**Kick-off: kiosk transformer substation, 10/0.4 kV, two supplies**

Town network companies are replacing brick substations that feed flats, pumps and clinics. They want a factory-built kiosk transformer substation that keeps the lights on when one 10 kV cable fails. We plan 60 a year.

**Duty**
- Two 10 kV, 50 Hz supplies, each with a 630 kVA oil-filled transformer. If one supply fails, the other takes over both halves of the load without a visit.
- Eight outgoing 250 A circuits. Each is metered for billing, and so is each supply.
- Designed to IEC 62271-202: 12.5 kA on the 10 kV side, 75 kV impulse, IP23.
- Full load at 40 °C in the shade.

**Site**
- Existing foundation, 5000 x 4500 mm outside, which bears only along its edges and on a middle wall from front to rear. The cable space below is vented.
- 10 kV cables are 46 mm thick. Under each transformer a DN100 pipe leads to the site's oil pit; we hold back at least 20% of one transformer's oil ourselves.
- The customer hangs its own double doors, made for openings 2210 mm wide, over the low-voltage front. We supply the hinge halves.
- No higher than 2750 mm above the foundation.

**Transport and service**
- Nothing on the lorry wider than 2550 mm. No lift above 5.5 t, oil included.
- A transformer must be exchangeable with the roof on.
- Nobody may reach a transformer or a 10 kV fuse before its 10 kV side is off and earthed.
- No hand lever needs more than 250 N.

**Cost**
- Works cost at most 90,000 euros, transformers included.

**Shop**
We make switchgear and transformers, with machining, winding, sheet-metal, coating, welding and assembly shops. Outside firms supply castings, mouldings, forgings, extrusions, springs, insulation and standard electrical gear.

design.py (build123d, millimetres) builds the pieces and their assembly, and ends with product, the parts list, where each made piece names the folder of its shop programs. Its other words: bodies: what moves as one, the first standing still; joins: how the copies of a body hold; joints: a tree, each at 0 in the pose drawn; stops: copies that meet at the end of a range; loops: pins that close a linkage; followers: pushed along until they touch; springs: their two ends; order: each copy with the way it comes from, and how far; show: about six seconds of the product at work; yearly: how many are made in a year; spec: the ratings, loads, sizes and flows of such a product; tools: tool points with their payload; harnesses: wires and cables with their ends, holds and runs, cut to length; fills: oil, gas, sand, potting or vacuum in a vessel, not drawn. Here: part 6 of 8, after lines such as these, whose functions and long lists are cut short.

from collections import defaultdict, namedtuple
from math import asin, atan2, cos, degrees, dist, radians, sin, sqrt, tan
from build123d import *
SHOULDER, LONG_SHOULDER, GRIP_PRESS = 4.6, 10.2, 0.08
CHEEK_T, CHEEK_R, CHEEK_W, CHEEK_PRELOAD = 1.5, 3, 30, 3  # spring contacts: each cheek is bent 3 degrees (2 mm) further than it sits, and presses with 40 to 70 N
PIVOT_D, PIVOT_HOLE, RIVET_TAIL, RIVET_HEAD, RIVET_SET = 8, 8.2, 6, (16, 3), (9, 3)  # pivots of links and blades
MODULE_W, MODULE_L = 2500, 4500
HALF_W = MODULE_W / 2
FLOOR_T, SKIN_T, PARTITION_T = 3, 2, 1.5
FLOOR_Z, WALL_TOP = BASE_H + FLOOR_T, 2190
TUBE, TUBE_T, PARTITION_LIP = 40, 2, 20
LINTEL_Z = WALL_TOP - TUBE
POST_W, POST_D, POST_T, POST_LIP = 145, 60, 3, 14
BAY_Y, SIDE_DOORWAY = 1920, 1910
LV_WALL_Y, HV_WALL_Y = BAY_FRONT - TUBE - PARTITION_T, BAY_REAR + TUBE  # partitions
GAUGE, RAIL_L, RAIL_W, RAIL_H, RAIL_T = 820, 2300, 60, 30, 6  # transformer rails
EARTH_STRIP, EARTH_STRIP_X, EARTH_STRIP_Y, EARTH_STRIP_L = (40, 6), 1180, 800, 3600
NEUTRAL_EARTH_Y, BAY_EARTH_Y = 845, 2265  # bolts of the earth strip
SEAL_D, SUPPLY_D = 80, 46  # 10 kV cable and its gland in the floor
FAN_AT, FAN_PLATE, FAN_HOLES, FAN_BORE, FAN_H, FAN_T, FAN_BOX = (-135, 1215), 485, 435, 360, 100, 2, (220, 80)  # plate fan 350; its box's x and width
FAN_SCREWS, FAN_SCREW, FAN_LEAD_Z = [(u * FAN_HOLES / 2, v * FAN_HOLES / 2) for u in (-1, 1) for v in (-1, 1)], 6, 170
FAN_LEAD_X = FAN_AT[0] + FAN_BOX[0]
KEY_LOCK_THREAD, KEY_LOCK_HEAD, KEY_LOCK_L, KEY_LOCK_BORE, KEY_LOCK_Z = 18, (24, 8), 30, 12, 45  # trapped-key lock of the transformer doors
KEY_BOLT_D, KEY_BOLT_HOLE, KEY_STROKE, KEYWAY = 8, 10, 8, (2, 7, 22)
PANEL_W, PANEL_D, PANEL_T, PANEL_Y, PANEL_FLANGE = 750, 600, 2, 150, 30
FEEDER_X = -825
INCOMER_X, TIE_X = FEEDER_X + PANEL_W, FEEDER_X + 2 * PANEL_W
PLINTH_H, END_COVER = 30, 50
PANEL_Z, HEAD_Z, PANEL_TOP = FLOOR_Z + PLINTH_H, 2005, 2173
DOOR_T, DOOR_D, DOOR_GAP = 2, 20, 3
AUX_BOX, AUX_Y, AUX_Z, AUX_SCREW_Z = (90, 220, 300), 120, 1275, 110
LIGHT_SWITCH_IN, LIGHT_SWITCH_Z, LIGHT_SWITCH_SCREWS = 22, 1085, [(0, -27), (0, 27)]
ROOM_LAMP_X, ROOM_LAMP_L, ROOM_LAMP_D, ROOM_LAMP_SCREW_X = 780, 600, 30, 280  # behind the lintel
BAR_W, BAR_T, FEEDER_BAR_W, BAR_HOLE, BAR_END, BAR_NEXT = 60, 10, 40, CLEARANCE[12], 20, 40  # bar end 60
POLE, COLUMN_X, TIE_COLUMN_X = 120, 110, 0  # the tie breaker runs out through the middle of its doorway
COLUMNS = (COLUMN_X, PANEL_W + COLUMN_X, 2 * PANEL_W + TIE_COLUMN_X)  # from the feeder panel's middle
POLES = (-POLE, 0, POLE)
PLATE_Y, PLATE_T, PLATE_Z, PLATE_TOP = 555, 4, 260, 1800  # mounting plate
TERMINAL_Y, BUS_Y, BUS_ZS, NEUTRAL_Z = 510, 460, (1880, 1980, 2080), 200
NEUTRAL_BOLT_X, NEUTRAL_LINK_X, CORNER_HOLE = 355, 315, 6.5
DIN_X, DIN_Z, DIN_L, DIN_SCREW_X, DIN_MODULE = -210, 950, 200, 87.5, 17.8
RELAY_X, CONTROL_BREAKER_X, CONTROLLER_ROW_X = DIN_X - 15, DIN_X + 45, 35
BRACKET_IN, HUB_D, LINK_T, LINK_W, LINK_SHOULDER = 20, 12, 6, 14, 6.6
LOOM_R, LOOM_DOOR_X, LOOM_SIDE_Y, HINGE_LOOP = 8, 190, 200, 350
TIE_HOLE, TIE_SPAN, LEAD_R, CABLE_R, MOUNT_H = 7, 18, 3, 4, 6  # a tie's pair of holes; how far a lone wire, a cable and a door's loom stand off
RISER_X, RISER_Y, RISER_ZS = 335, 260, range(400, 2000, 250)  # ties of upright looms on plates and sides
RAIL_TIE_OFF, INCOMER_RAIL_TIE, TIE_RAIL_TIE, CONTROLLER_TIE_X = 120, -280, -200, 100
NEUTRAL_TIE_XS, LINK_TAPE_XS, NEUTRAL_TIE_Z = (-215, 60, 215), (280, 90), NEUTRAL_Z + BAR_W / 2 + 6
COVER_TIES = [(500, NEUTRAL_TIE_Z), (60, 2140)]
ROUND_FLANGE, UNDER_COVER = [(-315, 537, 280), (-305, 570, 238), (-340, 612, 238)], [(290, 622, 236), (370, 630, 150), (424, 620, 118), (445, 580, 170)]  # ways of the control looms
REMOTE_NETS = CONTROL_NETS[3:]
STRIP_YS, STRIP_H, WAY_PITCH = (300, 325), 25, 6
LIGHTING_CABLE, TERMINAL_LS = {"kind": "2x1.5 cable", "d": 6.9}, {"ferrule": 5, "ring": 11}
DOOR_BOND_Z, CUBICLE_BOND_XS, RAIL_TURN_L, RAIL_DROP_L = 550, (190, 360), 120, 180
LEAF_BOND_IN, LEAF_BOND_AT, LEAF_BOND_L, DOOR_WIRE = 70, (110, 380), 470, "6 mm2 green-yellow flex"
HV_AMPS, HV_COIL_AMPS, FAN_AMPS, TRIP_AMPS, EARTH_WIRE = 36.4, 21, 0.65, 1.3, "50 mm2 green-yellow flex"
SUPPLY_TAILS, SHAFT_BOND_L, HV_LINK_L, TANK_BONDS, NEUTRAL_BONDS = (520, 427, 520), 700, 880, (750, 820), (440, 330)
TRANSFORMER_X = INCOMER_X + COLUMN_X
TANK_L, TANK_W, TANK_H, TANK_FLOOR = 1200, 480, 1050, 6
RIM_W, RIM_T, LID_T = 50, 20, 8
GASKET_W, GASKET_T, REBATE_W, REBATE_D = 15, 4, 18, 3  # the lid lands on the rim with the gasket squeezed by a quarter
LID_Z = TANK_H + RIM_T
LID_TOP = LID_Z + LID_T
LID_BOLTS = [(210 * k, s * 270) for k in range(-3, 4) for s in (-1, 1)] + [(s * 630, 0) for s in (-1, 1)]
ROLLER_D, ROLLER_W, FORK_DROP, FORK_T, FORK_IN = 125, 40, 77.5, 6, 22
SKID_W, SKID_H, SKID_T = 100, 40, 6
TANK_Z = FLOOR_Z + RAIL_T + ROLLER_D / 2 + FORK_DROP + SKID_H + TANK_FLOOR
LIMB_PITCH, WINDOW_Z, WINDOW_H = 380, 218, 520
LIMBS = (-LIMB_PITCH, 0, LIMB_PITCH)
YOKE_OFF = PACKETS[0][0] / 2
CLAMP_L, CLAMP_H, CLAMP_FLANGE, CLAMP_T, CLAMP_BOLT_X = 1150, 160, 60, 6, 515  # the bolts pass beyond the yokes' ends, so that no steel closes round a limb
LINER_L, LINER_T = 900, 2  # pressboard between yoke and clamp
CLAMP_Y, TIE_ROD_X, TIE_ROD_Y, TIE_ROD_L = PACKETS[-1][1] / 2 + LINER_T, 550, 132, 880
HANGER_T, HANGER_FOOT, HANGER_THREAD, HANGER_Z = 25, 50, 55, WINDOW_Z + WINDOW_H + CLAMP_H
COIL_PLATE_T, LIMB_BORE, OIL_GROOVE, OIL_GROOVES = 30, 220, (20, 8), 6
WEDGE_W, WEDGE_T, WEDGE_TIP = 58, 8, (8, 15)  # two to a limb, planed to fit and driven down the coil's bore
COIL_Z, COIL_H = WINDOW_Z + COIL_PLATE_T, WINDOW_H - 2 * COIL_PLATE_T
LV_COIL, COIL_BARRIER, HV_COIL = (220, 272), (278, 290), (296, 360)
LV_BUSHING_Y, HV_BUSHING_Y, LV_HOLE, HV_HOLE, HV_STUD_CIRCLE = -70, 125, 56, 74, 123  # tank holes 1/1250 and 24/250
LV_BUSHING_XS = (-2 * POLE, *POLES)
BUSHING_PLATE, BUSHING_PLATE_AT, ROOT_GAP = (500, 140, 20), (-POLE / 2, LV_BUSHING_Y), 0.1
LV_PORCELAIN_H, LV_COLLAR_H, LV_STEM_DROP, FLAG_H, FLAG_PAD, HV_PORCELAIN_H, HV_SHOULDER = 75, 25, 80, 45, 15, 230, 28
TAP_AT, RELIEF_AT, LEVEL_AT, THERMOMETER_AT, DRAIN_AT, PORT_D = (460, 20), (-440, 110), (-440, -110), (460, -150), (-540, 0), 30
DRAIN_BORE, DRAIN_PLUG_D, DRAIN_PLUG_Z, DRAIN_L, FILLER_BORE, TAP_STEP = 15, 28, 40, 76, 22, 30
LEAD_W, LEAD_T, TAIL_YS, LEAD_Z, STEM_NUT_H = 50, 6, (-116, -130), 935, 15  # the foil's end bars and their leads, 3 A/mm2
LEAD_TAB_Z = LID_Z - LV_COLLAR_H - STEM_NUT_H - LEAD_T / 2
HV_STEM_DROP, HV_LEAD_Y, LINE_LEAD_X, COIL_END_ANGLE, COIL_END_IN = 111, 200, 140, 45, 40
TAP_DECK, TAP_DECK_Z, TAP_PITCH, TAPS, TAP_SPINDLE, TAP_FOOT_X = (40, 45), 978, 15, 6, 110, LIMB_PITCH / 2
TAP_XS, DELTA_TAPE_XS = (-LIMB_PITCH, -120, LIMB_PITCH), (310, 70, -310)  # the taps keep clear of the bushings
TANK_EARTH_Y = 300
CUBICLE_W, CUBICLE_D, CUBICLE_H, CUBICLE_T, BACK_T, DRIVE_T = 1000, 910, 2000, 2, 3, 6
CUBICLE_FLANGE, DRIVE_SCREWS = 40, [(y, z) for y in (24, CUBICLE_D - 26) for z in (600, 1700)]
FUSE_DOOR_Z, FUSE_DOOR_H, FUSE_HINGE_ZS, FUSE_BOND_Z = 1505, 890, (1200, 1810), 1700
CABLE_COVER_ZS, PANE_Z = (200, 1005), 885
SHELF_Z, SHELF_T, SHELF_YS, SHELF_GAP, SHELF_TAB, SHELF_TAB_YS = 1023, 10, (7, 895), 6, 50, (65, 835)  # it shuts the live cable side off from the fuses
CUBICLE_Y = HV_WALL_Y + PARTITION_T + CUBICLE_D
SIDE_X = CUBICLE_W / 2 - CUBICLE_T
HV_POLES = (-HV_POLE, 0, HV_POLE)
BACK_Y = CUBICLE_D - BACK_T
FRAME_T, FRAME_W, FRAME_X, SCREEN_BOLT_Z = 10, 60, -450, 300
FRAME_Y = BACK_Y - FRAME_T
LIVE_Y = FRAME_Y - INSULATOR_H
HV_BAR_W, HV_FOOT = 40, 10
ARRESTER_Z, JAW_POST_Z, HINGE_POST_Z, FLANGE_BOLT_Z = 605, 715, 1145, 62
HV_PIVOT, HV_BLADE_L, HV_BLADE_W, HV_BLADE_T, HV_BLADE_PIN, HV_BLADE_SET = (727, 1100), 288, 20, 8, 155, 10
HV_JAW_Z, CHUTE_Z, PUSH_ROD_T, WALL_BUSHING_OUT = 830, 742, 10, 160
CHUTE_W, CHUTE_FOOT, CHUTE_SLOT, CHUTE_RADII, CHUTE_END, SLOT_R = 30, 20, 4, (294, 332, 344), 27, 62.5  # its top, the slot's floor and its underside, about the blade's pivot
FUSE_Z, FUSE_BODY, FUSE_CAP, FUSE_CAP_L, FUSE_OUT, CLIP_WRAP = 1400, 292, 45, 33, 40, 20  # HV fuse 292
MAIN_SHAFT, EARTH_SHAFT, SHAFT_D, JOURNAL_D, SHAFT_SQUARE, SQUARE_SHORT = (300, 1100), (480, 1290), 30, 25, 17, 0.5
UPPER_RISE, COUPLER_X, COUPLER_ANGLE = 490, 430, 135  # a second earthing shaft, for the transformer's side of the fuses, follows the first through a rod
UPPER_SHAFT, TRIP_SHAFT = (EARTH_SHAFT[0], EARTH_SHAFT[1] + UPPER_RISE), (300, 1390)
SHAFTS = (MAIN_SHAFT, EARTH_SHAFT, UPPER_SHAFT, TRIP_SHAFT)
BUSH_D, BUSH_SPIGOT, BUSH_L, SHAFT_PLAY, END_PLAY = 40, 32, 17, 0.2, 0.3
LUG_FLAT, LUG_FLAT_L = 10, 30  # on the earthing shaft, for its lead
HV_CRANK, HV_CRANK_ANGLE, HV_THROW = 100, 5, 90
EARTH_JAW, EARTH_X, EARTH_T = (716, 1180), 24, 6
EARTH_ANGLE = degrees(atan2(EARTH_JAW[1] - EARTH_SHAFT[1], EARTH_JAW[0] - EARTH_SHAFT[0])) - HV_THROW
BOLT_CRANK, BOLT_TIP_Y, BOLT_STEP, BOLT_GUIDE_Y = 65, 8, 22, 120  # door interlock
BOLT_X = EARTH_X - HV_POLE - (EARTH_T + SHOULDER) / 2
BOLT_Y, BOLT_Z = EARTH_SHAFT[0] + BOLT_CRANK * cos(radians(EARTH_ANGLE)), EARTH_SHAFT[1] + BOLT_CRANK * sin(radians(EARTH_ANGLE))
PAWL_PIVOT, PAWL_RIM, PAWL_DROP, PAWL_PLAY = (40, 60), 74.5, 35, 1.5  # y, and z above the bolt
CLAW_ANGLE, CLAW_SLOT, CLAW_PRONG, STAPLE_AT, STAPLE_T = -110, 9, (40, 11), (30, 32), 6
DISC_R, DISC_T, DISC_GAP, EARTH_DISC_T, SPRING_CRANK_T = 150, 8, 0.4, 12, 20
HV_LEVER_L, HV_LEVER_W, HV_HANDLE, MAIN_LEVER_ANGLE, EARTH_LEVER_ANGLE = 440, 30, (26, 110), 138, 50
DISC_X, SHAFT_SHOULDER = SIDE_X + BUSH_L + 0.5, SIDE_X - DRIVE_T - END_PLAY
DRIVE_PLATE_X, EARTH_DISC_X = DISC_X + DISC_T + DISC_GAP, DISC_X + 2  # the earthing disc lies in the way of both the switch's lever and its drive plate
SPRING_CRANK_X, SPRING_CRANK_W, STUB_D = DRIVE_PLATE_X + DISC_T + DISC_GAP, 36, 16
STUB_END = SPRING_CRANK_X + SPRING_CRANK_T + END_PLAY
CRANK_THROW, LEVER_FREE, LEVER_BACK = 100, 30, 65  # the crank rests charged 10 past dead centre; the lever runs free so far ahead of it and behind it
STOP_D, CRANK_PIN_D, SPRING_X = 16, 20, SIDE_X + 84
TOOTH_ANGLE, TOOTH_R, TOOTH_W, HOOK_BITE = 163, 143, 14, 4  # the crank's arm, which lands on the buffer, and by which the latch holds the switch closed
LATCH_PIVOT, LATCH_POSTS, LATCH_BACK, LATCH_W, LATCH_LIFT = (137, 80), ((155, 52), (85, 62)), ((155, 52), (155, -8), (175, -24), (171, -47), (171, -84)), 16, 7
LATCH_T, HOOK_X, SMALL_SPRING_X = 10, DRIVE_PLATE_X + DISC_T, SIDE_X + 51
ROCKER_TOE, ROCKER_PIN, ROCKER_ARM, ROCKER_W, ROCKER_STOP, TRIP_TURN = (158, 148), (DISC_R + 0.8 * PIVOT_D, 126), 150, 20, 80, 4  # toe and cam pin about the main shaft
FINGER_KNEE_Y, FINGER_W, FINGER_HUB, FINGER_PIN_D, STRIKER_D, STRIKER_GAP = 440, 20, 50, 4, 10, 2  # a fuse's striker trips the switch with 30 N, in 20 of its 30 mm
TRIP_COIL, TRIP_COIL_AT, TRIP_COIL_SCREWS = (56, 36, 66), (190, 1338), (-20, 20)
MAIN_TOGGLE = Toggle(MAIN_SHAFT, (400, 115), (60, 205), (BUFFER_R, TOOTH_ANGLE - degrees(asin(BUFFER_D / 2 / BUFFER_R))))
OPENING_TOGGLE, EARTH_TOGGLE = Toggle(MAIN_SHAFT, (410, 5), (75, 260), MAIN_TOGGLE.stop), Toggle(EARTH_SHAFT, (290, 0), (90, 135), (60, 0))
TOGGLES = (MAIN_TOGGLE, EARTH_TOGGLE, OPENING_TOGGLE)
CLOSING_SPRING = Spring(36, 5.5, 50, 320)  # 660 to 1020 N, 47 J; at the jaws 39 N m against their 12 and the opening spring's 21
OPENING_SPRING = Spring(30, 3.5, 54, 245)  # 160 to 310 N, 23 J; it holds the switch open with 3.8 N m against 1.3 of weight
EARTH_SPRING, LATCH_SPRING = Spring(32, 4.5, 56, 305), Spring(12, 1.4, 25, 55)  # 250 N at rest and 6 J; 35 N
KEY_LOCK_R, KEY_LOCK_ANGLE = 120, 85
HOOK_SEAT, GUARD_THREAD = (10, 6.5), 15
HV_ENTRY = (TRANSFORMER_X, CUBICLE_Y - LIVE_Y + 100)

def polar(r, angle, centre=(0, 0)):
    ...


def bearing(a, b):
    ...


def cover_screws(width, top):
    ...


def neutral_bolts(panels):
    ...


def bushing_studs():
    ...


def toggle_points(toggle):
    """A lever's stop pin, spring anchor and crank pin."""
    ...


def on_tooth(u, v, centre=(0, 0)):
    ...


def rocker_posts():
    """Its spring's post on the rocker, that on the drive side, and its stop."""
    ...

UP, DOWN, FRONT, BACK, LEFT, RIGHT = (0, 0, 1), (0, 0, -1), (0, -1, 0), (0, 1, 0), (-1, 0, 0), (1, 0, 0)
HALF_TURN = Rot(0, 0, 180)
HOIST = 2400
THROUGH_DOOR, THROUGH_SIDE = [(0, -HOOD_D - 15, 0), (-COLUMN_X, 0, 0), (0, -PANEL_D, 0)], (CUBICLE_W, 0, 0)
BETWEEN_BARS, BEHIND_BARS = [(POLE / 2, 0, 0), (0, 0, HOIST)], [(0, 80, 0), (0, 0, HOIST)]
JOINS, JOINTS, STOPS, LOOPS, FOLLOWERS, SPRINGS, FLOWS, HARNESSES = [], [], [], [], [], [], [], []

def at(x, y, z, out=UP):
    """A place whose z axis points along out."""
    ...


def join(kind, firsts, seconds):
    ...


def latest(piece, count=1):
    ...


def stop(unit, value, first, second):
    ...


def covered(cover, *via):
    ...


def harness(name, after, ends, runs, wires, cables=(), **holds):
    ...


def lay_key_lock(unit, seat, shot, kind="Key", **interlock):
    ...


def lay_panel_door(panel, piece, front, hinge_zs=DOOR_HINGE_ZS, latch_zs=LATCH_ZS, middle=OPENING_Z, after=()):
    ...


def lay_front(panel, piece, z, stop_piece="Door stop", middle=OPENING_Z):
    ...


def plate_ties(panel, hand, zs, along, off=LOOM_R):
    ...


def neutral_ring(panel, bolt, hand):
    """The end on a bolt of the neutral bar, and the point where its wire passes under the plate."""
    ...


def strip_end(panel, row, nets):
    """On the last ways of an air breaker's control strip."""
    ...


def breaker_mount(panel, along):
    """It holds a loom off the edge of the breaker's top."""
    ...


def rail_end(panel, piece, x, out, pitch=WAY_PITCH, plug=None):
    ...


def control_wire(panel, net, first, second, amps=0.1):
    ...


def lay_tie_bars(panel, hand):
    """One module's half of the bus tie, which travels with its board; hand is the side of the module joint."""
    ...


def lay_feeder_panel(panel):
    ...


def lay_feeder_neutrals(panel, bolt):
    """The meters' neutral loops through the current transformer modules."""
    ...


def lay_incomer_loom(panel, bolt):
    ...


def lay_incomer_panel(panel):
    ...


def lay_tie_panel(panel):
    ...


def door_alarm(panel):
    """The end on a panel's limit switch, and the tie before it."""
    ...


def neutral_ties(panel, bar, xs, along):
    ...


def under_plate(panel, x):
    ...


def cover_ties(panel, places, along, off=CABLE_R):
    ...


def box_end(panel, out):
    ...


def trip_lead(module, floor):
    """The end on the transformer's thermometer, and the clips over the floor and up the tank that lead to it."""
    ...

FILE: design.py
def lay_section_control(board, feeder, incomer, tie, hand, after):
    """From an incomer's breaker down its plate, along the neutral bar and up the side hand of the tie panel to the controller.
    The loom that crosses the module joint is unplugged there for transport."""
    ways = len(REMOTE_NETS)
    plug = f"pluggable 5.08 {ways + 2}" if hand > 0 else None
    (tie_bar,), bar = latest("Long neutral bar"), board["Long neutral bar" if hand < 0 else "Short neutral bar"]
    down, along = {**breaker_mount(incomer, LEFT), **plate_ties(incomer, -1, RISER_ZS[4::-1], DOWN)}, neutral_ties(incomer, bar, NEUTRAL_TIE_XS, RIGHT)
    entry = neutral_ties(tie, tie_bar, [hand * NEUTRAL_TIE_XS[-1]], (-hand, 0, 0))
    up = {f"tie {z}": tie.tie(tie["plate"], (hand * CONTROLLER_TIE_X, PLATE_Y - LOOM_R, z), UP) for z in RISER_ZS[:2]}
    *_, rail_level, _, foot = down
    (ends, holds), (ends["N"], under) = door_alarm(incomer), neutral_ring(incomer, board.placed["Bolt M8x12"][1], -1)
    ends.update(strip=strip_end(incomer, 1, REMOTE_NETS), relay=rail_end(incomer, "Voltage relay", RELAY_X, DOWN),
                breaker=rail_end(incomer, "Control breaker", CONTROL_BREAKER_X, DOWN, DIN_MODULE), controller=rail_end(tie, "Transfer controller", hand * CONTROLLER_ROW_X, DOWN, plug=plug))
    holds.update(**down, **along, **entry, **up, rail=incomer.tie(incomer["plate"], (INCOMER_RAIL_TIE, PLATE_Y - LOOM_R, DIN_Z - RAIL_TIE_OFF), RIGHT))
    runs = [covered("white ties", "strip", *down), covered("white ties", rail_level, RAIL_TURN_L, "rail", RAIL_DROP_L, "breaker"), ["rail", "relay"], [foot, under, "N"],
            covered("grey sleeve", foot, "alarm tie", "alarm")]
    links = [(net, f"strip.{k}", f"controller.{k}") for k, net in enumerate(REMOTE_NETS, 1)] + [(net, f"breaker.{k}", f"relay.{k}") for k, net in enumerate(("L", "LB", "LC"), 1)]
    links += [("L", "breaker.1", "strip.1"), ("N", "N.1", "strip.2"), ("L", "relay.1", "alarm.1"), ("L", "strip.1", "relay.4"), ("healthy", "relay.5", f"controller.{ways + 1}"), ("shut", "alarm.2", f"controller.{ways + 2}")]
    rightward, arrival = [foot, under_plate(incomer, 10 - RISER_X), *along], [*entry, under_plate(tie, hand * (CONTROLLER_TIE_X + 10)), *up, "controller"]
    if hand < 0:
        runs.append(covered("grey sleeve", *rightward, *arrival))
    else:
        across = {**neutral_ties(feeder, bar, NEUTRAL_TIE_XS[::-1], LEFT),
                  **{f"link {x}": tie.tape(*latest("Neutral link"), (NEUTRAL_LINK_X + x, PANEL_D + 1.5 * BAR_T, NEUTRAL_TIE_Z), LEFT) for x in LINK_TAPE_XS}}
        outside, ends["box"] = {**cover_ties(incomer, COVER_TIES[:1], FRONT, LOOM_R), **cover_ties(incomer, [(RISER_Y, z) for z in RISER_ZS[:3]], UP, LOOM_R)}, box_end(incomer, DOWN)
        round_flange, under_cover = [[incomer.point(*point) for point in way] for way in (ROUND_FLANGE, UNDER_COVER)]
        holds.update(**across, **outside)
        runs += [covered("grey sleeve", foot, *round_flange, *across, *arrival), covered("grey sleeve", *rightward), covered("conduit 10", rightward[-1], *under_cover, *outside, "box")]
        links += [("LC", "breaker.3", "box.1"), ("N", "N.1", "box.2")]
    number = 1 + (hand > 0)
    ends["fan"] = board.end(f"Bay fan-{number}", "ferrule", (FAN_LEAD_X, FAN_AT[1] - FAN_BOX[1] / 2 - PANEL_Y, FAN_LEAD_Z), FRONT, pitch=WAY_PITCH)
    holds["partition"] = {"by": f"Partition grommet-{number}", **board.fork((FAN_LEAD_X, LV_WALL_Y - PANEL_Y, FAN_LEAD_Z), BACK)}
    ends["thermometer"], clips = trip_lead(board.within("bay", Pos(0, -PANEL_Y, 0)), f"Bay floor-{number}")
    holds.update(clips)
    runs += [covered("grey sleeve", rightward[-2], "partition", "fan"), covered("conduit 10", "partition", *clips, "thermometer")]
    links += [("L", "relay.4", "thermometer.1"), ("open", "thermometer.2", f"strip.{REMOTE_NETS.index('open') + 1}"), ("N", "fan.2", "thermometer.3")]
    wires = [control_wire(incomer, *link) for link in links] + [control_wire(incomer, *link, FAN_AMPS) for link in (("LB", "breaker.2", "fan.1"), ("N", "N.1", "fan.2"))]
    harness(f"{board.name} control", after, ends, runs, wires, **holds)


def lay_lighting(module, incomer, after):
    """From the auxiliary box to the lamp, and a switch drop from the lamp down the post."""
    (lamp,), post, x = latest("Room lamp"), latest("Right post", 2)[0], HALF_W - LIGHT_SWITCH_IN
    lamp_ends = [module.end(lamp, "ferrule", (ROOM_LAMP_X + out[0] * ROOM_LAMP_L / 2, TUBE + ROOM_LAMP_D / 2, LINTEL_Z + TUBE / 2), out, UP, pitch=WAY_PITCH) for out in (LEFT, RIGHT)]
    holds = {**cover_ties(incomer, [(RISER_Y, z) for z in RISER_ZS[5:]], UP), **cover_ties(incomer, COVER_TIES[1:], FRONT)}
    cable = {**LIGHTING_CABLE, "from": "box", "to": "lamp", "cores": [["lighting", "1", "1", "brown", 0.1], ["N", "2", "2", "blue", 0.1]]}
    harness("lamp supply", after, {"box": box_end(incomer, UP), "lamp": lamp_ends[0]}, [["box", *holds, "lamp"]], [], [cable], **holds)
    holds = {f"post {z}": module.tie(post, (x - TIE_HOLE, POST_D + CABLE_R, z), DOWN) for z in RISER_ZS[:3:-1]}
    switch = module.end(*latest("Light switch"), "ferrule", (x - 19, POST_D + 20, LIGHT_SWITCH_Z + 36), UP, pitch=WAY_PITCH)
    cable = {**LIGHTING_CABLE, "from": "lamp", "to": "switch", "cores": [["lighting", "1", "1", "brown", 0.1], ["lit", "2", "2", "black", 0.1]]}
    harness("switch drop", after, {"lamp": lamp_ends[1], "switch": switch}, [["lamp", *holds, "switch"]], [], [cable], **holds)


def bar_joints(unit, out, bars, *heads, bolt_way=None, nut_way=None):
    """Bolts through so many bars, each with a steel nut."""
    bolts = unit.screw(f"Bar bolt M12x{bars * BAR_T + 20}", out, *heads, path=bolt_way)
    unit.screw("Bar nut", BACK if out == FRONT else FRONT, *[(x, y - out[1] * bars * BAR_T, z) for x, y, z in heads], travel=20, path=nut_way)
    return bolts


def lay_board(board, with_tie):
    """One bus section; y is 0 on the panels' faces."""
    (size, count), panels = ("Long", 3) if with_tie else ("Short", 2), []
    plinths = board.put(f"{size} plinth", *[Pos(FEEDER_X - PANEL_W / 2, y, FLOOR_Z + PLINTH_H / 2) for y in (TUBE / 2, PANEL_D - 15)])
    for k, (name, lay) in enumerate([("feeder", lay_feeder_panel), ("incomer", lay_incomer_panel), ("tie", lay_tie_panel)][:count]):
        panel = board.aside(name, Pos(FEEDER_X + k * PANEL_W, 0, 0))
        sides = lay(panel)
        board.fit(panel)
        panels.append(panel)
        JOINS.extend([side, bar, "weld"] for side in sides for bar in plinths)
    board.put(f"{size} busbar", *[Pos(FEEDER_X, BUS_Y, z) for z in BUS_ZS], way=RIGHT, travel=MODULE_W)
    for k in range(count):
        bar_joints(board, FRONT, 2 if k else 3, *[(FEEDER_X + COLUMNS[k] + x, BUS_Y, z) for x, z in zip(POLES, BUS_ZS)], nut_way=[(0, 20, 0), *BETWEEN_BARS])
    board.put(f"{size} neutral bar", Pos(FEEDER_X, PANEL_D, NEUTRAL_Z), way=BACK, travel=200)
    neutrals = board.screw("Bolt M8x12", FRONT, *[(FEEDER_X + x, PANEL_D - PANEL_T, NEUTRAL_Z) for x in neutral_bolts(count)])
    lay_feeder_neutrals(panels[0], neutrals[0])
    lay_incomer_loom(panels[1], neutrals[2])
    lay_tie_bars(board.onto(panels[-1] if with_tie else panels[0]), 1 if with_tie else -1)
    board.put("Neutral tail", Pos(TRANSFORMER_X + LV_BUSHING_XS[0], PANEL_D + 1.5 * BAR_T, NEUTRAL_Z), way=BACK, travel=200)
    bar_joints(board, FRONT, 2, (TRANSFORMER_X + LV_BUSHING_XS[0], PANEL_D, NEUTRAL_Z), bolt_way=[(0, -45, 0), (0, 0, -48), (0, 150, 0), (-POLE / 2, 0, 0), (0, 0, HOIST)])
    if not with_tie:
        cover = board.aside("end", Pos(INCOMER_X + PANEL_W / 2, 0, 0))
        cover.put("End cover", Pos(0, 0, PANEL_Z), weld=plinths)
        cover.put("Auxiliary box", Pos(END_COVER, AUX_Y, AUX_Z), way=RIGHT)
        cover.screw("Screw M5x12", LEFT, *[(END_COVER - PANEL_T, AUX_Y, AUX_Z + s * AUX_SCREW_Z) for s in (-1, 1)], travel=80)
        board.fit(cover, RIGHT, 200)
    return plinths, panels


def lay_tank(tank):
    floor = tank.put("Tank floor", Location())
    tank.put("Core cradle", Location(), weld=floor)
    long_walls = tank.put("Long fin wall", Pos(0, TANK_W / 2, 0), HALF_TURN * Pos(0, TANK_W / 2, 0), weld=floor)
    walls = long_walls + tank.put("Short fin wall", *[Rot(0, 0, a) * Pos(0, TANK_L / 2, 0) for a in (90, 270)], travel=TANK_H + 50, weld=floor + long_walls)
    tank.put("Tank rim", Pos(0, 0, TANK_H), weld=walls)
    axle_z, rollers = -TANK_FLOOR - SKID_H - FORK_DROP, []
    for x in (-GAUGE / 2, GAUGE / 2):
        skid = tank.put("Skid", Pos(x, 0, -TANK_FLOOR - SKID_H), way=DOWN, weld=floor)
        rollers += tank.put("Castor", *[Pos(x, y, axle_z) for y in (-GAUGE / 2, GAUGE / 2)], way=DOWN, weld=skid)
    cock = tank.within("drain", at(*DRAIN_AT, -TANK_FLOOR, DOWN), moves=True)
    valve = tank.screw("Drain valve", DOWN, (*DRAIN_AT, -TANK_FLOOR)) + cock.also("Drain cock", Location())
    cock.joint(cock, (0, 0, DRAIN_PLUG_Z), FRONT, [0, 90], on=tank, holds_by=valve)
    FLOWS.append({"of": "mineral oil", "bar": 0.3, "in": cock.point(0, 0, -TANK_FLOOR), "out": cock.point(0, 0, DRAIN_L - 2), "open": {cock.name: 90}, "shut": {cock.name: 0}, "bore": 12})
    return rollers


def lay_lid(lid):
    plate = lid.put("Tank lid", Pos(0, 0, LID_Z))
    lid.put("Core hanger", *[Pos(s * TIE_ROD_X, 0, HANGER_Z) for s in (-1, 1)], way=DOWN, travel=150, weld=plate)
    lid.put("Bushing plate", Pos(*BUSHING_PLATE_AT, LID_Z), weld=plate)
    studs = [(x + dx, HV_BUSHING_Y + dy) for x in HV_POLES for dx, dy in bushing_studs()]
    lid.screw("Weld stud", UP, *[(x, y, LID_TOP) for x, y in studs], weld=plate)
    low, high = [Pos(x, LV_BUSHING_Y, LID_TOP) for x in LV_BUSHING_XS], [Pos(x, HV_BUSHING_Y, LID_TOP) for x in HV_POLES]
    lid.put("LV bushing", *low, travel=200)
    lid.put("LV collar", *[Pos(0, 0, -LID_T) * place for place in low], way=DOWN)
    lid.put("HV bushing", *high, travel=250)
    lid.screw("Nut M10", UP, *[(x, y, LID_TOP + HV_SHOULDER) for x, y in studs], travel=20)


def lay_clamps(active, z, up, pieces, liners):
    """Two channels that squeeze a yoke through the pressboard that is glued between them; up is 1 above the coils and -1 below."""
    for side, piece, liner in zip((-1, 1), pieces, liners):
        active.put(piece, Pos(0, side * CLAMP_Y, z) * Rot(0, 0, 90 - 90 * side) * Rot(0, 90 - 90 * up, 0), way=UP if up > 0 else (0, side, 0), travel=250, glue=[liner])
    ends = [(s * CLAMP_BOLT_X, z + up * YOKE_OFF) for s in (-1, 1)]
    active.screw("Bolt M16x230", FRONT, *[(x, -CLAMP_Y - CLAMP_T, z) for x, z in ends], travel=330)
    active.screw("Nut M16", BACK, *[(x, CLAMP_Y + CLAMP_T, z) for x, z in ends], travel=100)


def lay_core_earth(active, z):
    """The core is earthed once, from the upper yoke to its clamp."""
    (yoke,), (clamp,) = latest("Core yoke"), latest("Core clamp")
    ends = {"yoke": active.end(yoke, "weld", (-LIMB_PITCH - YOKE_OFF, 0, z), LEFT, UP), "clamp": active.end(clamp, "weld", (-TIE_ROD_X, CLAMP_Y, z), FRONT, UP)}
    harness(f"{yoke} earth", clamp, ends, [["yoke", "clamp"]], [["PE", "yoke.1", "clamp.1", "10 mm2 green-yellow PTFE"]])


def lay_hv_leads(active, windings, plates, deck, stems, after):
    """Delta: a coil's start goes to its bushing and to the finish of the next. Six taps at its middle go to the tap switch."""
    rim, foot, top = HV_COIL[1] / 2, COIL_Z + COIL_END_IN, COIL_Z + COIL_H
    dx, y = polar(rim, COIL_END_ANGLE)

    def brace(x, radius):
        return active.tape(plates[1], (x, HV_LEAD_Y + OIL_GROOVE[0] / 2 - radius, top + COIL_PLATE_T / 2), UP)

    for k, (x, coil, stem, stem_x, tap_x) in enumerate(zip(LIMBS, windings, stems, HV_POLES, TAP_XS)):
        ends = {"coil": active.end(coil, "weld", (x, rim, COIL_Z + COIL_H / 2), (0, 0.5, 1), pitch=6),
                "deck": active.end(deck, "solder", (tap_x, TAP_AT[1] + TAP_DECK[0] / 2 + 10, TAP_DECK_Z), BACK, pitch=TAP_PITCH)}
        wires = [[f"{coil} tap {n}", f"coil.{n}", f"deck.{n}", "6 mm2 brown PTFE", HV_COIL_AMPS * (n in (3, 4))] for n in range(1, TAPS + 1)]
        harness(f"{coil} taps", deck, ends, [covered("brown tape", "coil", "plate", active.point(tap_x, HV_LEAD_Y - 20, LEAD_Z), "deck")], wires, plate=brace(x, 6))

        before, low = (k + 1) % 3, COIL_Z + 4
        ends = {"stem": active.end(stem, "ring M12", (stem_x, HV_BUSHING_Y, LID_TOP - HV_STEM_DROP + 16), RIGHT if k else BACK, UP),
                "start": active.end(coil, "weld", (x + dx, y, top - 4 * COIL_END_IN), (0.3, 0.7, 0.7)),
                "link": active.end(coil, "weld", (x + dx, y, top - 4 * COIL_END_IN - 15), (0.3, 0.7, -0.7)),
                "finish": active.end(windings[before], "weld", (LIMBS[before] - dx, y, foot), (-0.3, 0.7, 0.7) if before else BACK)}
        bow = active.point(x + LINE_LEAD_X - 15 * k, HV_LEAD_Y - 10, LEAD_Z + 50 * (k == 2))
        over = [active.point(x, HV_BUSHING_Y + 20, LID_Z - 45)] * (k == 2)
        harness(f"{coil} line", after, {end: ends[end] for end in ("start", "stem")}, [covered("brown tape", "start", "plate", bow, *over, "stem")],
                [[coil, "start.1", "stem.1", "10 mm2 brown PTFE", HV_AMPS]], plate=brace(x + LINE_LEAD_X, LEAD_R))
        holds = {} if before else {f"plate {n}": active.tape(plates[0], (along, HV_LEAD_Y, low), LEFT) for n, along in enumerate(DELTA_TAPE_XS)}
        harness(f"{coil} link", deck, {end: ends[end] for end in ("link", "finish")}, [covered("brown tape", "link", *holds, "finish")],
                [[coil, "link.1", "finish.1", "6 mm2 brown PTFE", HV_COIL_AMPS]], **holds)


def lay_transformer(transformer, outer):
    """Core and coils hang from the lid on their tie rods."""
    rollers = lay_tank(transformer)
    active, top = transformer.aside("active part"), WINDOW_Z + WINDOW_H
    yoke = active.put("Core yoke", Pos(0, 0, WINDOW_Z - YOKE_OFF))
    limbs = active.put("Core limb", *[Pos(x, 0, WINDOW_Z) for x in LIMBS], glue=yoke)
    wrap = active.put("Yoke wrap", Pos(0, 0, WINDOW_Z), way=DOWN, travel=250, glue=yoke)
    lay_clamps(active, WINDOW_Z, -1, ("Core clamp", "Core clamp"), wrap * 2)
    plates = active.put("Coil plate", Pos(0, 0, WINDOW_Z), travel=650)
    low, _, high = [active.put(piece, *[Pos(x, 0, COIL_Z) for x in LIMBS], travel=750, glue=plates) for piece in ("LV winding", "Coil barrier", "HV winding")]
    plates += active.put("Coil plate", Pos(0, 0, top) * Rot(0, 180, 0), travel=300)
    for x, limb in zip(LIMBS, limbs):
        active.put("Coil wedge", *[Pos(x + s * (YOKE_OFF + WEDGE_T / 2), 0, WINDOW_Z) for s in (-1, 1)], travel=750, glue=[limb])
    yoke = active.put("Core yoke", Pos(0, 0, top + YOKE_OFF), travel=250)
    liners = active.put("Clamp liner", *[Pos(0, s * (CLAMP_Y - LINER_T / 2), top) for s in (-1, 1)], travel=250, glue=yoke)
    lay_clamps(active, top, 1, ("Lead clamp", "Core clamp"), liners)
    lay_core_earth(active, top + YOKE_OFF / 2)
    for phase, winding in zip("ABC", low):
        active.put(f"Phase lead {phase}", Pos(0, 0, LEAD_Z), solder=[winding])
    active.put("Star bar", Pos(0, 0, LEAD_Z), travel=150, solder=low)
    deck, = active.put("Tap deck", Pos(0, 0, TAP_DECK_Z), travel=150)
    lid = active.aside("lid")
    lay_lid(lid)
    active.fit(lid, travel=200)
    active.screw("Tie rod", DOWN, *[(sx * TIE_ROD_X, sy * TIE_ROD_Y, WINDOW_Z - CLAMP_H) for sx in (-1, 1) for sy in (-1, 1)], travel=TIE_ROD_L + 50)
    nuts = active.screw("Stem nut", DOWN, *[(x, LV_BUSHING_Y, LEAD_TAB_Z - LEAD_T / 2) for x in LV_BUSHING_XS], travel=30)
    lay_hv_leads(active, high, plates, deck, latest("HV bushing", 3), nuts[0])
    transformer.put("Lid gasket", Pos(0, 0, LID_Z - REBATE_D))
    transformer.fit(active, travel=TANK_H + 50)
    transformer.screw("Bolt M12x30", UP, *[(x, y, LID_TOP) for x, y in LID_BOLTS])
    transformer.screw("Relief valve", UP, (*RELIEF_AT, LID_TOP))
    transformer.screw("Level gauge", UP, (*LEVEL_AT, LID_TOP))
    transformer.put("Thermometer", Pos(*THERMOMETER_AT, LID_TOP) * Rot(0, 0, 90 - 90 * outer), travel=150)
    switch = transformer.screw("Tap switch", UP, (*TAP_AT, LID_TOP), travel=150)
    knob = transformer.within("taps", moves=True)
    transformer.joint(knob, (*TAP_AT, LID_TOP), UP, [-2 * TAP_STEP, 2 * TAP_STEP], holds_by=switch + knob.also("Tap knob", Pos(*TAP_AT, LID_TOP)))
    return rollers


def lay_cubicle_side(side, piece, out, t):
    sheet = side.put(piece, Pos(out[0] * (SIDE_X - t / 2), 0, FLOOR_Z))
    side.screw("Shaft bush", out, *[(out[0] * SIDE_X, *centre) for centre in SHAFTS], solder=sheet)
    return sheet


def lay_carcass(cubicle, earthed):
    """It is welded and coated empty, and stays open on the drive's side."""
    back = cubicle.put("Cubicle back", Pos(0, BACK_Y, FLOOR_Z))
    frame = cubicle.put("Switch frame", Pos(0, FRAME_Y, FLOOR_Z), way=FRONT, weld=back)
    side = lay_cubicle_side(cubicle, "Cubicle side", LEFT, CUBICLE_T)
    front = lay_front(cubicle, "Cubicle front", FLOOR_Z, "Cubicle door stop", FUSE_DOOR_Z)
    join("weld", side * 2, back + front)
    cubicle.put("Interlock guide", Pos(BOLT_X - BOLT_STEP, 0, BOLT_Z), way=BACK, weld=front[:1])
    cubicle.put("Pawl bracket", Pos(BOLT_X - BOLT_STEP, 0, BOLT_Z + PAWL_PIVOT[1]), way=BACK, weld=front[:1])
    cubicle.put("Cubicle top", Pos(0, 0, FLOOR_Z + CUBICLE_H), weld=side + back + front[:1])
    door = lay_panel_door(cubicle, "Cubicle door", front, FUSE_HINGE_ZS, [FUSE_DOOR_Z], FUSE_DOOR_Z, after=earthed)
    door.put("Door staple", Pos(BOLT_X - BOLT_STEP, 0, BOLT_Z + STAPLE_AT[1]), path=[(100, 0, 0), (0, 60, 0), THROUGH_SIDE], weld=[door["Cubicle door"]])
    return frame + side + front[:1], door


def lay_cubicle(cubicle):
    """A fused load-break switch, fed from below, with an earthing switch on both sides of its fuses. A shelf keeps what stays live from the door."""
    main, crank, lever, earth, upper, trip = [cubicle.aside(name, moves=True) for name in ("switch", "spring crank", "switch lever", "earthing", "upper blades", "trip")]
    earthed = {lever.name: LEVER_FREE, main.name: HV_THROW, crank.name: CRANK_THROW, earth.name: HV_THROW}
    feet, door = lay_carcass(cubicle, earthed)
    lay_cable_side(cubicle)
    blades = lay_fuse_side(cubicle)
    for unit, centre, shaft, piece, dx, angle, kind in ((main, MAIN_SHAFT, "Switch shaft", "Switch crank", 0, HV_CRANK_ANGLE, "weld"),
                                                        (earth, EARTH_SHAFT, "Earth shaft", "Earth blade", EARTH_X, EARTH_ANGLE, "solder"),
                                                        (upper, UPPER_SHAFT, "Upper earth shaft", "Earth blade", EARTH_X, EARTH_ANGLE, "solder")):
        bar = unit.put(shaft, at(0, *centre, RIGHT))
        unit.put(piece, *[Pos(x + dx, *centre) * Rot(angle, 0, 0) for x in HV_POLES], way=RIGHT, travel=CUBICLE_W, **{kind: bar})
        if unit is not main:
            unit.put("Switch crank", Pos(COUPLER_X, *centre) * Rot(COUPLER_ANGLE, 0, 0), way=RIGHT, travel=150, weld=bar)
    cubicle.fit(main, RIGHT, CUBICLE_W + 100)
    lay_push_rods(cubicle, main, blades)
    lay_trip_shaft(cubicle, trip)
    lay_door_interlock(cubicle, earth)
    lay_door_pawl(cubicle)
    lay_upper_earthing(cubicle, earth, upper)
    lay_cubicle_bonds(cubicle, (earth, upper), door)
    lay_hv_drives(cubicle, main, crank, lever, earth, trip)
    key_free = {**earthed, **lay_trapped_key(cubicle.onto(earth))}
    return feet, key_free


def lay_upper_earthing(cubicle, earth, upper):
    rod, face = cubicle.within("coupler", moves=True), COUPLER_X + HV_BLADE_T / 2
    low, high = [polar(HV_CRANK, COUPLER_ANGLE, shaft) for shaft in (EARTH_SHAFT, UPPER_SHAFT)]
    cubicle.fit(upper, RIGHT, CUBICLE_W + 100)
    rod.put("Earth coupler", Pos(face + END_PLAY, *low), way=RIGHT)
    for unit, pin in ((earth, low), (upper, high)):
        cubicle.onto(unit).screw("Shoulder screw 8x6", RIGHT, (face + LINK_SHOULDER, *pin), travel=100)
    cubicle.joint(upper, (0, *UPPER_SHAFT), RIGHT)
    cubicle.joint(rod, (face, *low), RIGHT, on=earth)
    cubicle.loop(rod, upper, (face, *high), RIGHT)


def lay_trip_shaft(cubicle, trip):
    """An insulating finger lies under each fuse's striker."""
    shaft = trip.put("Trip shaft", at(0, *TRIP_SHAFT, RIGHT))
    trip.put("Trip finger", *[Pos(x, *TRIP_SHAFT) for x in HV_POLES], way=RIGHT, travel=CUBICLE_W)
    trip.put("Finger pin", *[at(x, TRIP_SHAFT[0] + FINGER_HUB / 2, TRIP_SHAFT[1], FRONT) for x in HV_POLES], way=FRONT, press=shaft)
    cubicle.fit(trip, path=[(40, 0, 0), (0, -80, 0), (0, 0, 100), THROUGH_SIDE])

def lay_cubicle_bonds(cubicle, shafts, door):
    for shaft, rise in zip(shafts, (0, UPPER_RISE)):
        on_shaft, on_frame = (FRAME_X, EARTH_SHAFT[0] + LUG_FLAT, EARTH_SHAFT[1] + rise), (FRAME_X, FRAME_Y, HINGE_POST_Z + rise)
        bolts = cubicle.onto(shaft).screw("Bolt M10x16", BACK, on_shaft) + cubicle.screw("Bolt M10x12", FRONT, on_frame, path=[(0, -60, 0), (0, 0, FUSE_Z - HINGE_POST_Z), THROUGH_SIDE])
        ends = {"shaft": cubicle.end(bolts[0], "ring M10", on_shaft, DOWN, BACK), "frame": cubicle.end(bolts[1], "ring M10", on_frame, UP, FRONT)}
        harness(f"{shaft.name} bond", bolts[1], ends, [["shaft", SHAFT_BOND_L, "frame"]], [["PE", "shaft.1", "frame.1", "95 mm2 green-yellow flex"]])
    ends = {"door": cubicle.end(cubicle["Cubicle door"], "weld", (CUBICLE_BOND_XS[0], DOOR_T, FUSE_BOND_Z), (0.5, 1, 0), UP),
            "front": cubicle.end(cubicle["Cubicle front"], "weld", (CUBICLE_BOND_XS[1], PANEL_T, FUSE_BOND_Z), (-0.5, 1, 0), UP)}
    harness(f"{door.name} bond", bolts[1], ends, [["door", HINGE_LOOP, "front"]], [["PE", "door.1", "front.1", DOOR_WIRE]])


def lay_drive_side(cubicle):
    side, toggles = cubicle.aside("drive side"), [toggle_points(toggle) for toggle in TOGGLES]
    sheet = lay_cubicle_side(side, "Drive side", RIGHT, DRIVE_T)
    stop_pins = side.screw("Stop pin", RIGHT, *[(SIDE_X, *points[0]) for points in toggles[:2]], weld=sheet)
    side.screw("Spring anchor", RIGHT, *[(SIDE_X, *points[1]) for points in toggles], weld=sheet)
    side.put("Trip coil", Pos(SIDE_X, *TRIP_COIL_AT), way=RIGHT)
    side.screw("Screw M5x12", LEFT, *[(SIDE_X - DRIVE_T, *polar(dz, 90, TRIP_COIL_AT)) for dz in TRIP_COIL_SCREWS])
    cubicle.fit(side, RIGHT, 100)
    for piece, points in (("Sheet screw", DRIVE_SCREWS[:2]), ("Screw M6x10", DRIVE_SCREWS[2:])):
        cubicle.screw(piece, RIGHT, *[(SIDE_X, *point) for point in points])
    return stop_pins


def lay_spring(cubicle, piece, spring, x, ends, units, seat=HOOK_SEAT[0]):
    heading, reach = bearing(*ends), (seat + spring.wire) / 2
    hooks = [(x, *polar(s * reach, heading, end)) for s, end in zip((-1, 1), ends)]
    name, = cubicle.put(piece, Pos(*hooks[0]) * Rot(heading - 90, 0, 90), way=RIGHT)
    SPRINGS.append({"copy": name, **{word: [unit.body, cubicle.point(*hook)] for word, unit, hook in zip(("from", "to"), units, hooks)}})


def lay_release(cubicle, main, trip, hand_lever):
    """The latch on the drive plate and the rocker that lifts it, each with its spring."""
    latch, plate, rocker, (arm_post, *fixed) = cubicle.within("drive latch", moves=True), cubicle.onto(main), cubicle.onto(trip), rocker_posts()
    pivot, *posts = [on_tooth(*point, MAIN_SHAFT) for point in (LATCH_PIVOT, *LATCH_POSTS)]
    pinned = trip.aside("rocker")
    toe, = pinned.put("Trip rocker", Pos(SPRING_CRANK_X, *TRIP_SHAFT))
    pin, = pinned.screw("Shoulder screw 8x10", LEFT, (SPRING_CRANK_X - LONG_SHOULDER, *polar(*ROCKER_PIN, MAIN_SHAFT)))
    cubicle.fit(pinned, RIGHT, 100)
    rocker.screw("Flange bolt M10x20", RIGHT, (SPRING_CRANK_X + DISC_T, *TRIP_SHAFT))
    hook, = latch.put("Drive latch", Pos(HOOK_X + 0.1, *MAIN_SHAFT) * Rot(TOOTH_ANGLE, 0, 0), way=RIGHT)
    plate.screw("Shoulder screw 8x10", RIGHT, (HOOK_X + LONG_SHOULDER, *pivot))
    lay_spring(cubicle, "Latch spring", LATCH_SPRING, SMALL_SPRING_X, posts[::-1], (main, latch), PIVOT_D)
    lay_spring(cubicle, "Latch spring", LATCH_SPRING, SMALL_SPRING_X, (fixed[0], arm_post), (cubicle, trip), PIVOT_D)
    for unit, face, length, post in ((latch, HOOK_X + 0.1 + LATCH_T, 16, posts[0]), (rocker, SPRING_CRANK_X + DISC_T, 16, arm_post), (plate, HOOK_X, 25, posts[1])):
        rest, = unit.screw(f"Shoulder screw 8x{length}", RIGHT, (face + length, *post))
    _, limit = cubicle.screw("Shoulder screw 8x60", RIGHT, *[(SIDE_X + 60, *point) for point in fixed])
    cubicle.joint(trip, (DISC_X, *TRIP_SHAFT), LEFT, [0, TRIP_TURN])
    cubicle.joint(latch, (HOOK_X, *pivot), RIGHT, [0, LATCH_LIFT], on=main)
    stop(trip, 0, pin, hand_lever)
    stop(trip, TRIP_TURN, toe, limit)
    stop(latch, 0, hook, rest)
    FOLLOWERS.extend([{"joint": trip.name, "between": [pin, hand_lever], "toward": -1}, {"joint": latch.name, "between": [hook, toe, *latest("Spring crank")], "toward": -1}])
    return pin


def lay_hv_drives(cubicle, main, crank, lever, earth, trip):
    """The earthing lever is fast on its shaft, with an over-centre spring. The switch is moved by springs alone, however slowly the hand moves: one always pulls it open;
    a stronger one, once the lever has taken its crank over dead centre, draws it closed through the latch. Lifting the latch opens it, wherever the lever is held."""
    stop_pins = lay_drive_side(cubicle)
    hand_lever, = cubicle.onto(lever).put("Switch lever", Pos(DISC_X, *MAIN_SHAFT), way=RIGHT)
    buffer, = cubicle.screw("Buffer", RIGHT, (DRIVE_PLATE_X, *toggle_points(MAIN_TOGGLE)[0]), glue=stop_pins[:1])
    drives = [(main, "Drive plate", "Plate pin", DRIVE_PLATE_X, DISC_T, OPENING_TOGGLE, "Opening spring", OPENING_SPRING),
              (crank, "Spring crank", "Crank pin", SPRING_CRANK_X, SPRING_CRANK_T, MAIN_TOGGLE, "Closing spring", CLOSING_SPRING),
              (earth, "Earth lever", "Spring pin", EARTH_DISC_X, EARTH_DISC_T, EARTH_TOGGLE, "Toggle spring", EARTH_SPRING)]
    for unit, piece, pin, x, thick, toggle, *_ in drives:
        weldment = unit.aside("with pin")
        carrier = weldment.put(piece, Pos(x, *toggle.shaft))
        weldment.screw(pin, RIGHT, (x + thick, *toggle_points(toggle)[2]), weld=carrier)
        cubicle.fit(weldment, RIGHT, 100)
    cubicle.onto(main).screw("Flange bolt M10x20", RIGHT, (STUB_END, *MAIN_SHAFT))
    cubicle.onto(earth).screw("Flange bolt M10x20", RIGHT, (EARTH_DISC_X + EARTH_DISC_T, *EARTH_SHAFT))
    detent, (plate, tooth, pin, disc) = lay_release(cubicle, main, trip, hand_lever), [latest(piece)[0] for piece in ("Drive plate", "Spring crank", "Crank pin", "Earth lever")]
    for unit, carrier, shaft, ends in ((main, cubicle, MAIN_SHAFT, {0: (plate, buffer), HV_THROW: (plate, buffer)}), (crank, cubicle, MAIN_SHAFT, {0: (tooth, buffer), CRANK_THROW: (pin, plate)}),
                                       (lever, crank, MAIN_SHAFT, {0: (hand_lever, stop_pins[0]), LEVER_FREE: (hand_lever, pin)}),
                                       (earth, cubicle, EARTH_SHAFT, {0: (disc, stop_pins[1]), HV_THROW: (disc, stop_pins[1])})):
        cubicle.joint(unit, (DISC_X, *shaft), RIGHT, list(ends), on=carrier, **({"holds_by": [detent, hand_lever]} if unit is lever else {}))
        for value, pair in ends.items():
            stop(unit, value, *pair)
    for unit, *_, toggle, piece, spring in drives:
        lay_spring(cubicle, piece, spring, SPRING_X, toggle_points(toggle)[1:], (cubicle, unit))
    for unit, x, angle, shaft in ((lever, DISC_X + DISC_T, MAIN_LEVER_ANGLE, MAIN_SHAFT), (earth, EARTH_DISC_X + EARTH_DISC_T, EARTH_LEVER_ANGLE, EARTH_SHAFT)):
        cubicle.onto(unit).screw("Lever handle", RIGHT, (x, *polar(HV_LEVER_L, angle, shaft)))


def lay_trapped_key(earth):
    """The only key of the transformer's doors comes out once its lock has bolted the earthing switch closed."""
    bolt = lay_key_lock(earth, at(EARTH_DISC_X + EARTH_DISC_T, *polar(KEY_LOCK_R, KEY_LOCK_ANGLE, EARTH_SHAFT), RIGHT), shot=False)
    key = bolt.within("key", Pos(0, 0, KEY_LOCK_HEAD[1] + KEY_STROKE), moves=True)
    stop(key, 0, *key.put("Interlock key", Location()), *latest("Key bolt"))
    key.joint(key, (0, 0, 0), UP, [0, KEYWAY[2]], on=bolt, type="slide", comes_out=True)
    return {bolt.name: KEY_STROKE, key.name: KEYWAY[2]}


def lay_door_interlock(cubicle, earth):
    """The earthing switch draws the bolt as it closes."""
    bolt = cubicle.within("interlock", moves=True)
    bolt.put("Interlock bolt", Pos(BOLT_X, BOLT_Y, BOLT_Z), path=[(0, BOLT_GUIDE_Y + 20, 0), (0, 0, -70), THROUGH_SIDE])
    cubicle.fit(earth, path=[(40, 0, 0), (0, 0, 330), THROUGH_SIDE])
    cubicle.onto(earth).screw("Shoulder screw 8x4", LEFT, (BOLT_X - SHOULDER / 2, BOLT_Y, BOLT_Z), path=[(-40, 0, 0), (0, 100, 30), THROUGH_SIDE])
    cubicle.joint(bolt, (BOLT_X, BOLT_Y, BOLT_Z), RIGHT, on=earth)
    cubicle.loop(bolt, cubicle, (BOLT_X - BOLT_STEP, BOLT_GUIDE_Y, BOLT_Z), RIGHT, type="slot", along=cubicle.way(BACK))


def lay_door_pawl(cubicle):
    """The fuses stay earthed until the door is shut, and the door stays shut until they are earthed."""
    catch = cubicle.within("catch", Pos(BOLT_X - BOLT_STEP, PAWL_PIVOT[0], BOLT_Z + PAWL_PIVOT[1]))
    pawl = catch.within("pawl", moves=True)
    nose, = pawl.put("Door pawl", Location(), path=[(0, *polar(-CLAW_PRONG[0], CLAW_ANGLE)), (19, 0, 0), (0, 50, 50), THROUGH_SIDE])
    catch.screw("Shoulder screw 8x4", RIGHT, (SHOULDER / 2, 0, 0), path=[(30, 0, 0), (0, 50, 50), THROUGH_SIDE])
    pawl.joint(pawl, (0, 0, 0), LEFT, [0, PAWL_DROP], on=catch)
    stop(pawl, PAWL_DROP, nose, cubicle["Interlock guide"])
    FOLLOWERS.append({"joint": pawl.name, "between": [nose, cubicle["Door staple"]], "toward": 1})


def lay_cover(wall, piece, width, top, pane=None, past=()):
    cover = wall.aside(piece.lower())
    sheet = cover.put(piece, Location())
    if pane:
        cover.put(pane, Pos(0, 0, PANE_Z), way=BACK, glue=sheet)
    wall.fit(cover, path=[(0, -20, 20), (0, -80, 0), *past, (0, 0, HOIST)])
    wall.screw("Sheet screw", FRONT, *[(x, -(PANEL_T if pane else PARTITION_T), z) for x, z in cover_screws(width, top)])


def lay_supply(cubicle, gland):
    """The 10 kV cable rises through its gland and parts into three tails; its screen is earthed on the switch frame."""
    y, crutch, stud = CUBICLE_Y - HV_ENTRY[1], FLOOR_Z + 70, (FRAME_X, FRAME_Y, SCREEN_BOLT_Z)
    lugs = [(x, LIVE_Y - HV_FOOT, ARRESTER_Z) for x in HV_POLES]
    ends = {"grid": {"by": "open", "at": cubicle.point(0, y, 5), "out": list(UP)}, "crutch": {"by": "strip", "at": cubicle.point(0, y, crutch), "along": list(UP)},
            "screen": cubicle.end(cubicle["Bolt M10x12"], "ring M10", stud, RIGHT, FRONT),
            **{phase: cubicle.end(bolt, "ring M12", lug, DOWN, FRONT) for phase, bolt, lug in zip("ABC", cubicle.placed["Bar bolt M12x35"], lugs)}}
    runs = [["grid", FLOOR_Z - 6, "gland", crutch - FLOOR_Z + 2, "crutch"], ["crutch", "screen"], *[covered("red shrink", "crutch", length, phase) for phase, length in zip("ABC", SUPPLY_TAILS)]]
    cable = {"kind": "3x50/25 XLPE cable 6/10 kV", "d": SUPPLY_D, "from": "grid", "to": "crutch",
             "cores": [*[[f"{cubicle.name} {phase}", str(k), str(k), "red", HV_AMPS] for k, phase in enumerate("ABC", 1)], ["PE", "4", "4", "green-yellow 25 mm2", 0]]}
    wires = [*[[f"{cubicle.name} {phase}", f"crutch.{k}", f"{phase}.1", "50 mm2 red", HV_AMPS] for k, phase in enumerate("ABC", 1)], ["PE", "crutch.4", "screen.1", "25 mm2 green-yellow flex"]]
    harness(f"{cubicle.name} supply", "@" + cubicle.name, ends, runs, wires, [cable], gland={"by": gland, "at": cubicle.point(0, y, FLOOR_Z - FLOOR_T / 2), "along": list(UP)})


def strip_bolt(module, outer, y):
    """A bolt on a bare spot of the earth strip, and the end of the lead under it."""
    stud = (-outer * EARTH_STRIP_X, y, FLOOR_Z + EARTH_STRIP[1])
    return module.end(*module.screw("Bolt M8x12", UP, stud), "ring M8", stud, (outer, 0, 0), UP)


def lay_tank_earth(module, outer):
    on_strip, skid, inward = strip_bolt(module, outer, BAY_EARTH_Y), latest("Skid", 2)[outer < 0], -outer
    stud = (TRANSFORMER_X + inward * (GAUGE + SKID_W) / 2, BAY_Y + TANK_EARTH_Y, TANK_Z - TANK_FLOOR - SKID_H / 2)
    bolt, = module.screw("Bolt M8x12", (inward, 0, 0), stud, path=[(inward * 500, 0, 0), (0, 0, HOIST)])
    ends = {"tank": module.end(skid, "ring M8", stud, DOWN, (inward, 0, 0)), "strip": on_strip}
    harness(f"{module.name} tank earth", bolt, ends, [["tank", TANK_BONDS[outer > 0], "strip"]], [["PE", "tank.1", "strip.1", EARTH_WIRE]])
    return bolt


def lay_neutral_earth(module, outer, on_strip, bolt):
    """The star point's lead is bolted to the strip before the board comes in."""
    stud = ((TIE_X, FEEDER_X)[outer > 0] - outer * NEUTRAL_LINK_X, PANEL_Y + PANEL_D + 2 * BAR_T, NEUTRAL_Z)
    ends = {"bar": module.end(bolt, "ring M12", stud, (outer, 0, 0), BACK, after=bolt), "strip": on_strip}
    harness(f"{module.name} neutral earth", on_strip["on"], ends, [["bar", NEUTRAL_BONDS[outer > 0], "strip"]], [["PE", "bar.1", "strip.1", EARTH_WIRE]])


def pole_row(y, z):
    return [(x, y, z) for x in HV_POLES]


def put_row(cubicle, piece, y, z, **more):
    return cubicle.put(piece, *[Pos(*point) for point in pole_row(y, z)], way=FRONT, **more)


def lay_cable_side(cubicle):
    """What stays live when the switch is open, and the shelf over it."""
    face = LIVE_Y - HV_FOOT
    cubicle.screw("Surge arrester", FRONT, *pole_row(FRAME_Y, ARRESTER_Z))
    cubicle.screw("Post insulator", FRONT, *pole_row(FRAME_Y, JAW_POST_Z))
    cubicle.screw("Bolt M10x12", FRONT, (FRAME_X, FRAME_Y, SCREEN_BOLT_Z))
    put_row(cubicle, "Cable terminal", LIVE_Y, JAW_POST_Z)
    cubicle.screw("Bar bolt M12x35", FRONT, *pole_row(face, ARRESTER_Z))
    put_row(cubicle, "HV jaw", face, JAW_POST_Z)
    put_row(cubicle, "Arcing jaw", face - CHEEK_T, JAW_POST_Z)
    cubicle.screw("Bar bolt M12x35", FRONT, *pole_row(face - 2 * CHEEK_T, JAW_POST_Z))
    put_row(cubicle, "Arc chute", face - 2 * CHEEK_T, CHUTE_Z)
    cubicle.screw("Flange bolt M6x30", FRONT, *pole_row(face - 2 * CHEEK_T - CHUTE_FOOT, CHUTE_Z), travel=160)
    cubicle.put("Cubicle shelf", Pos(0, 0, SHELF_Z), way=RIGHT, travel=CUBICLE_W + 100)
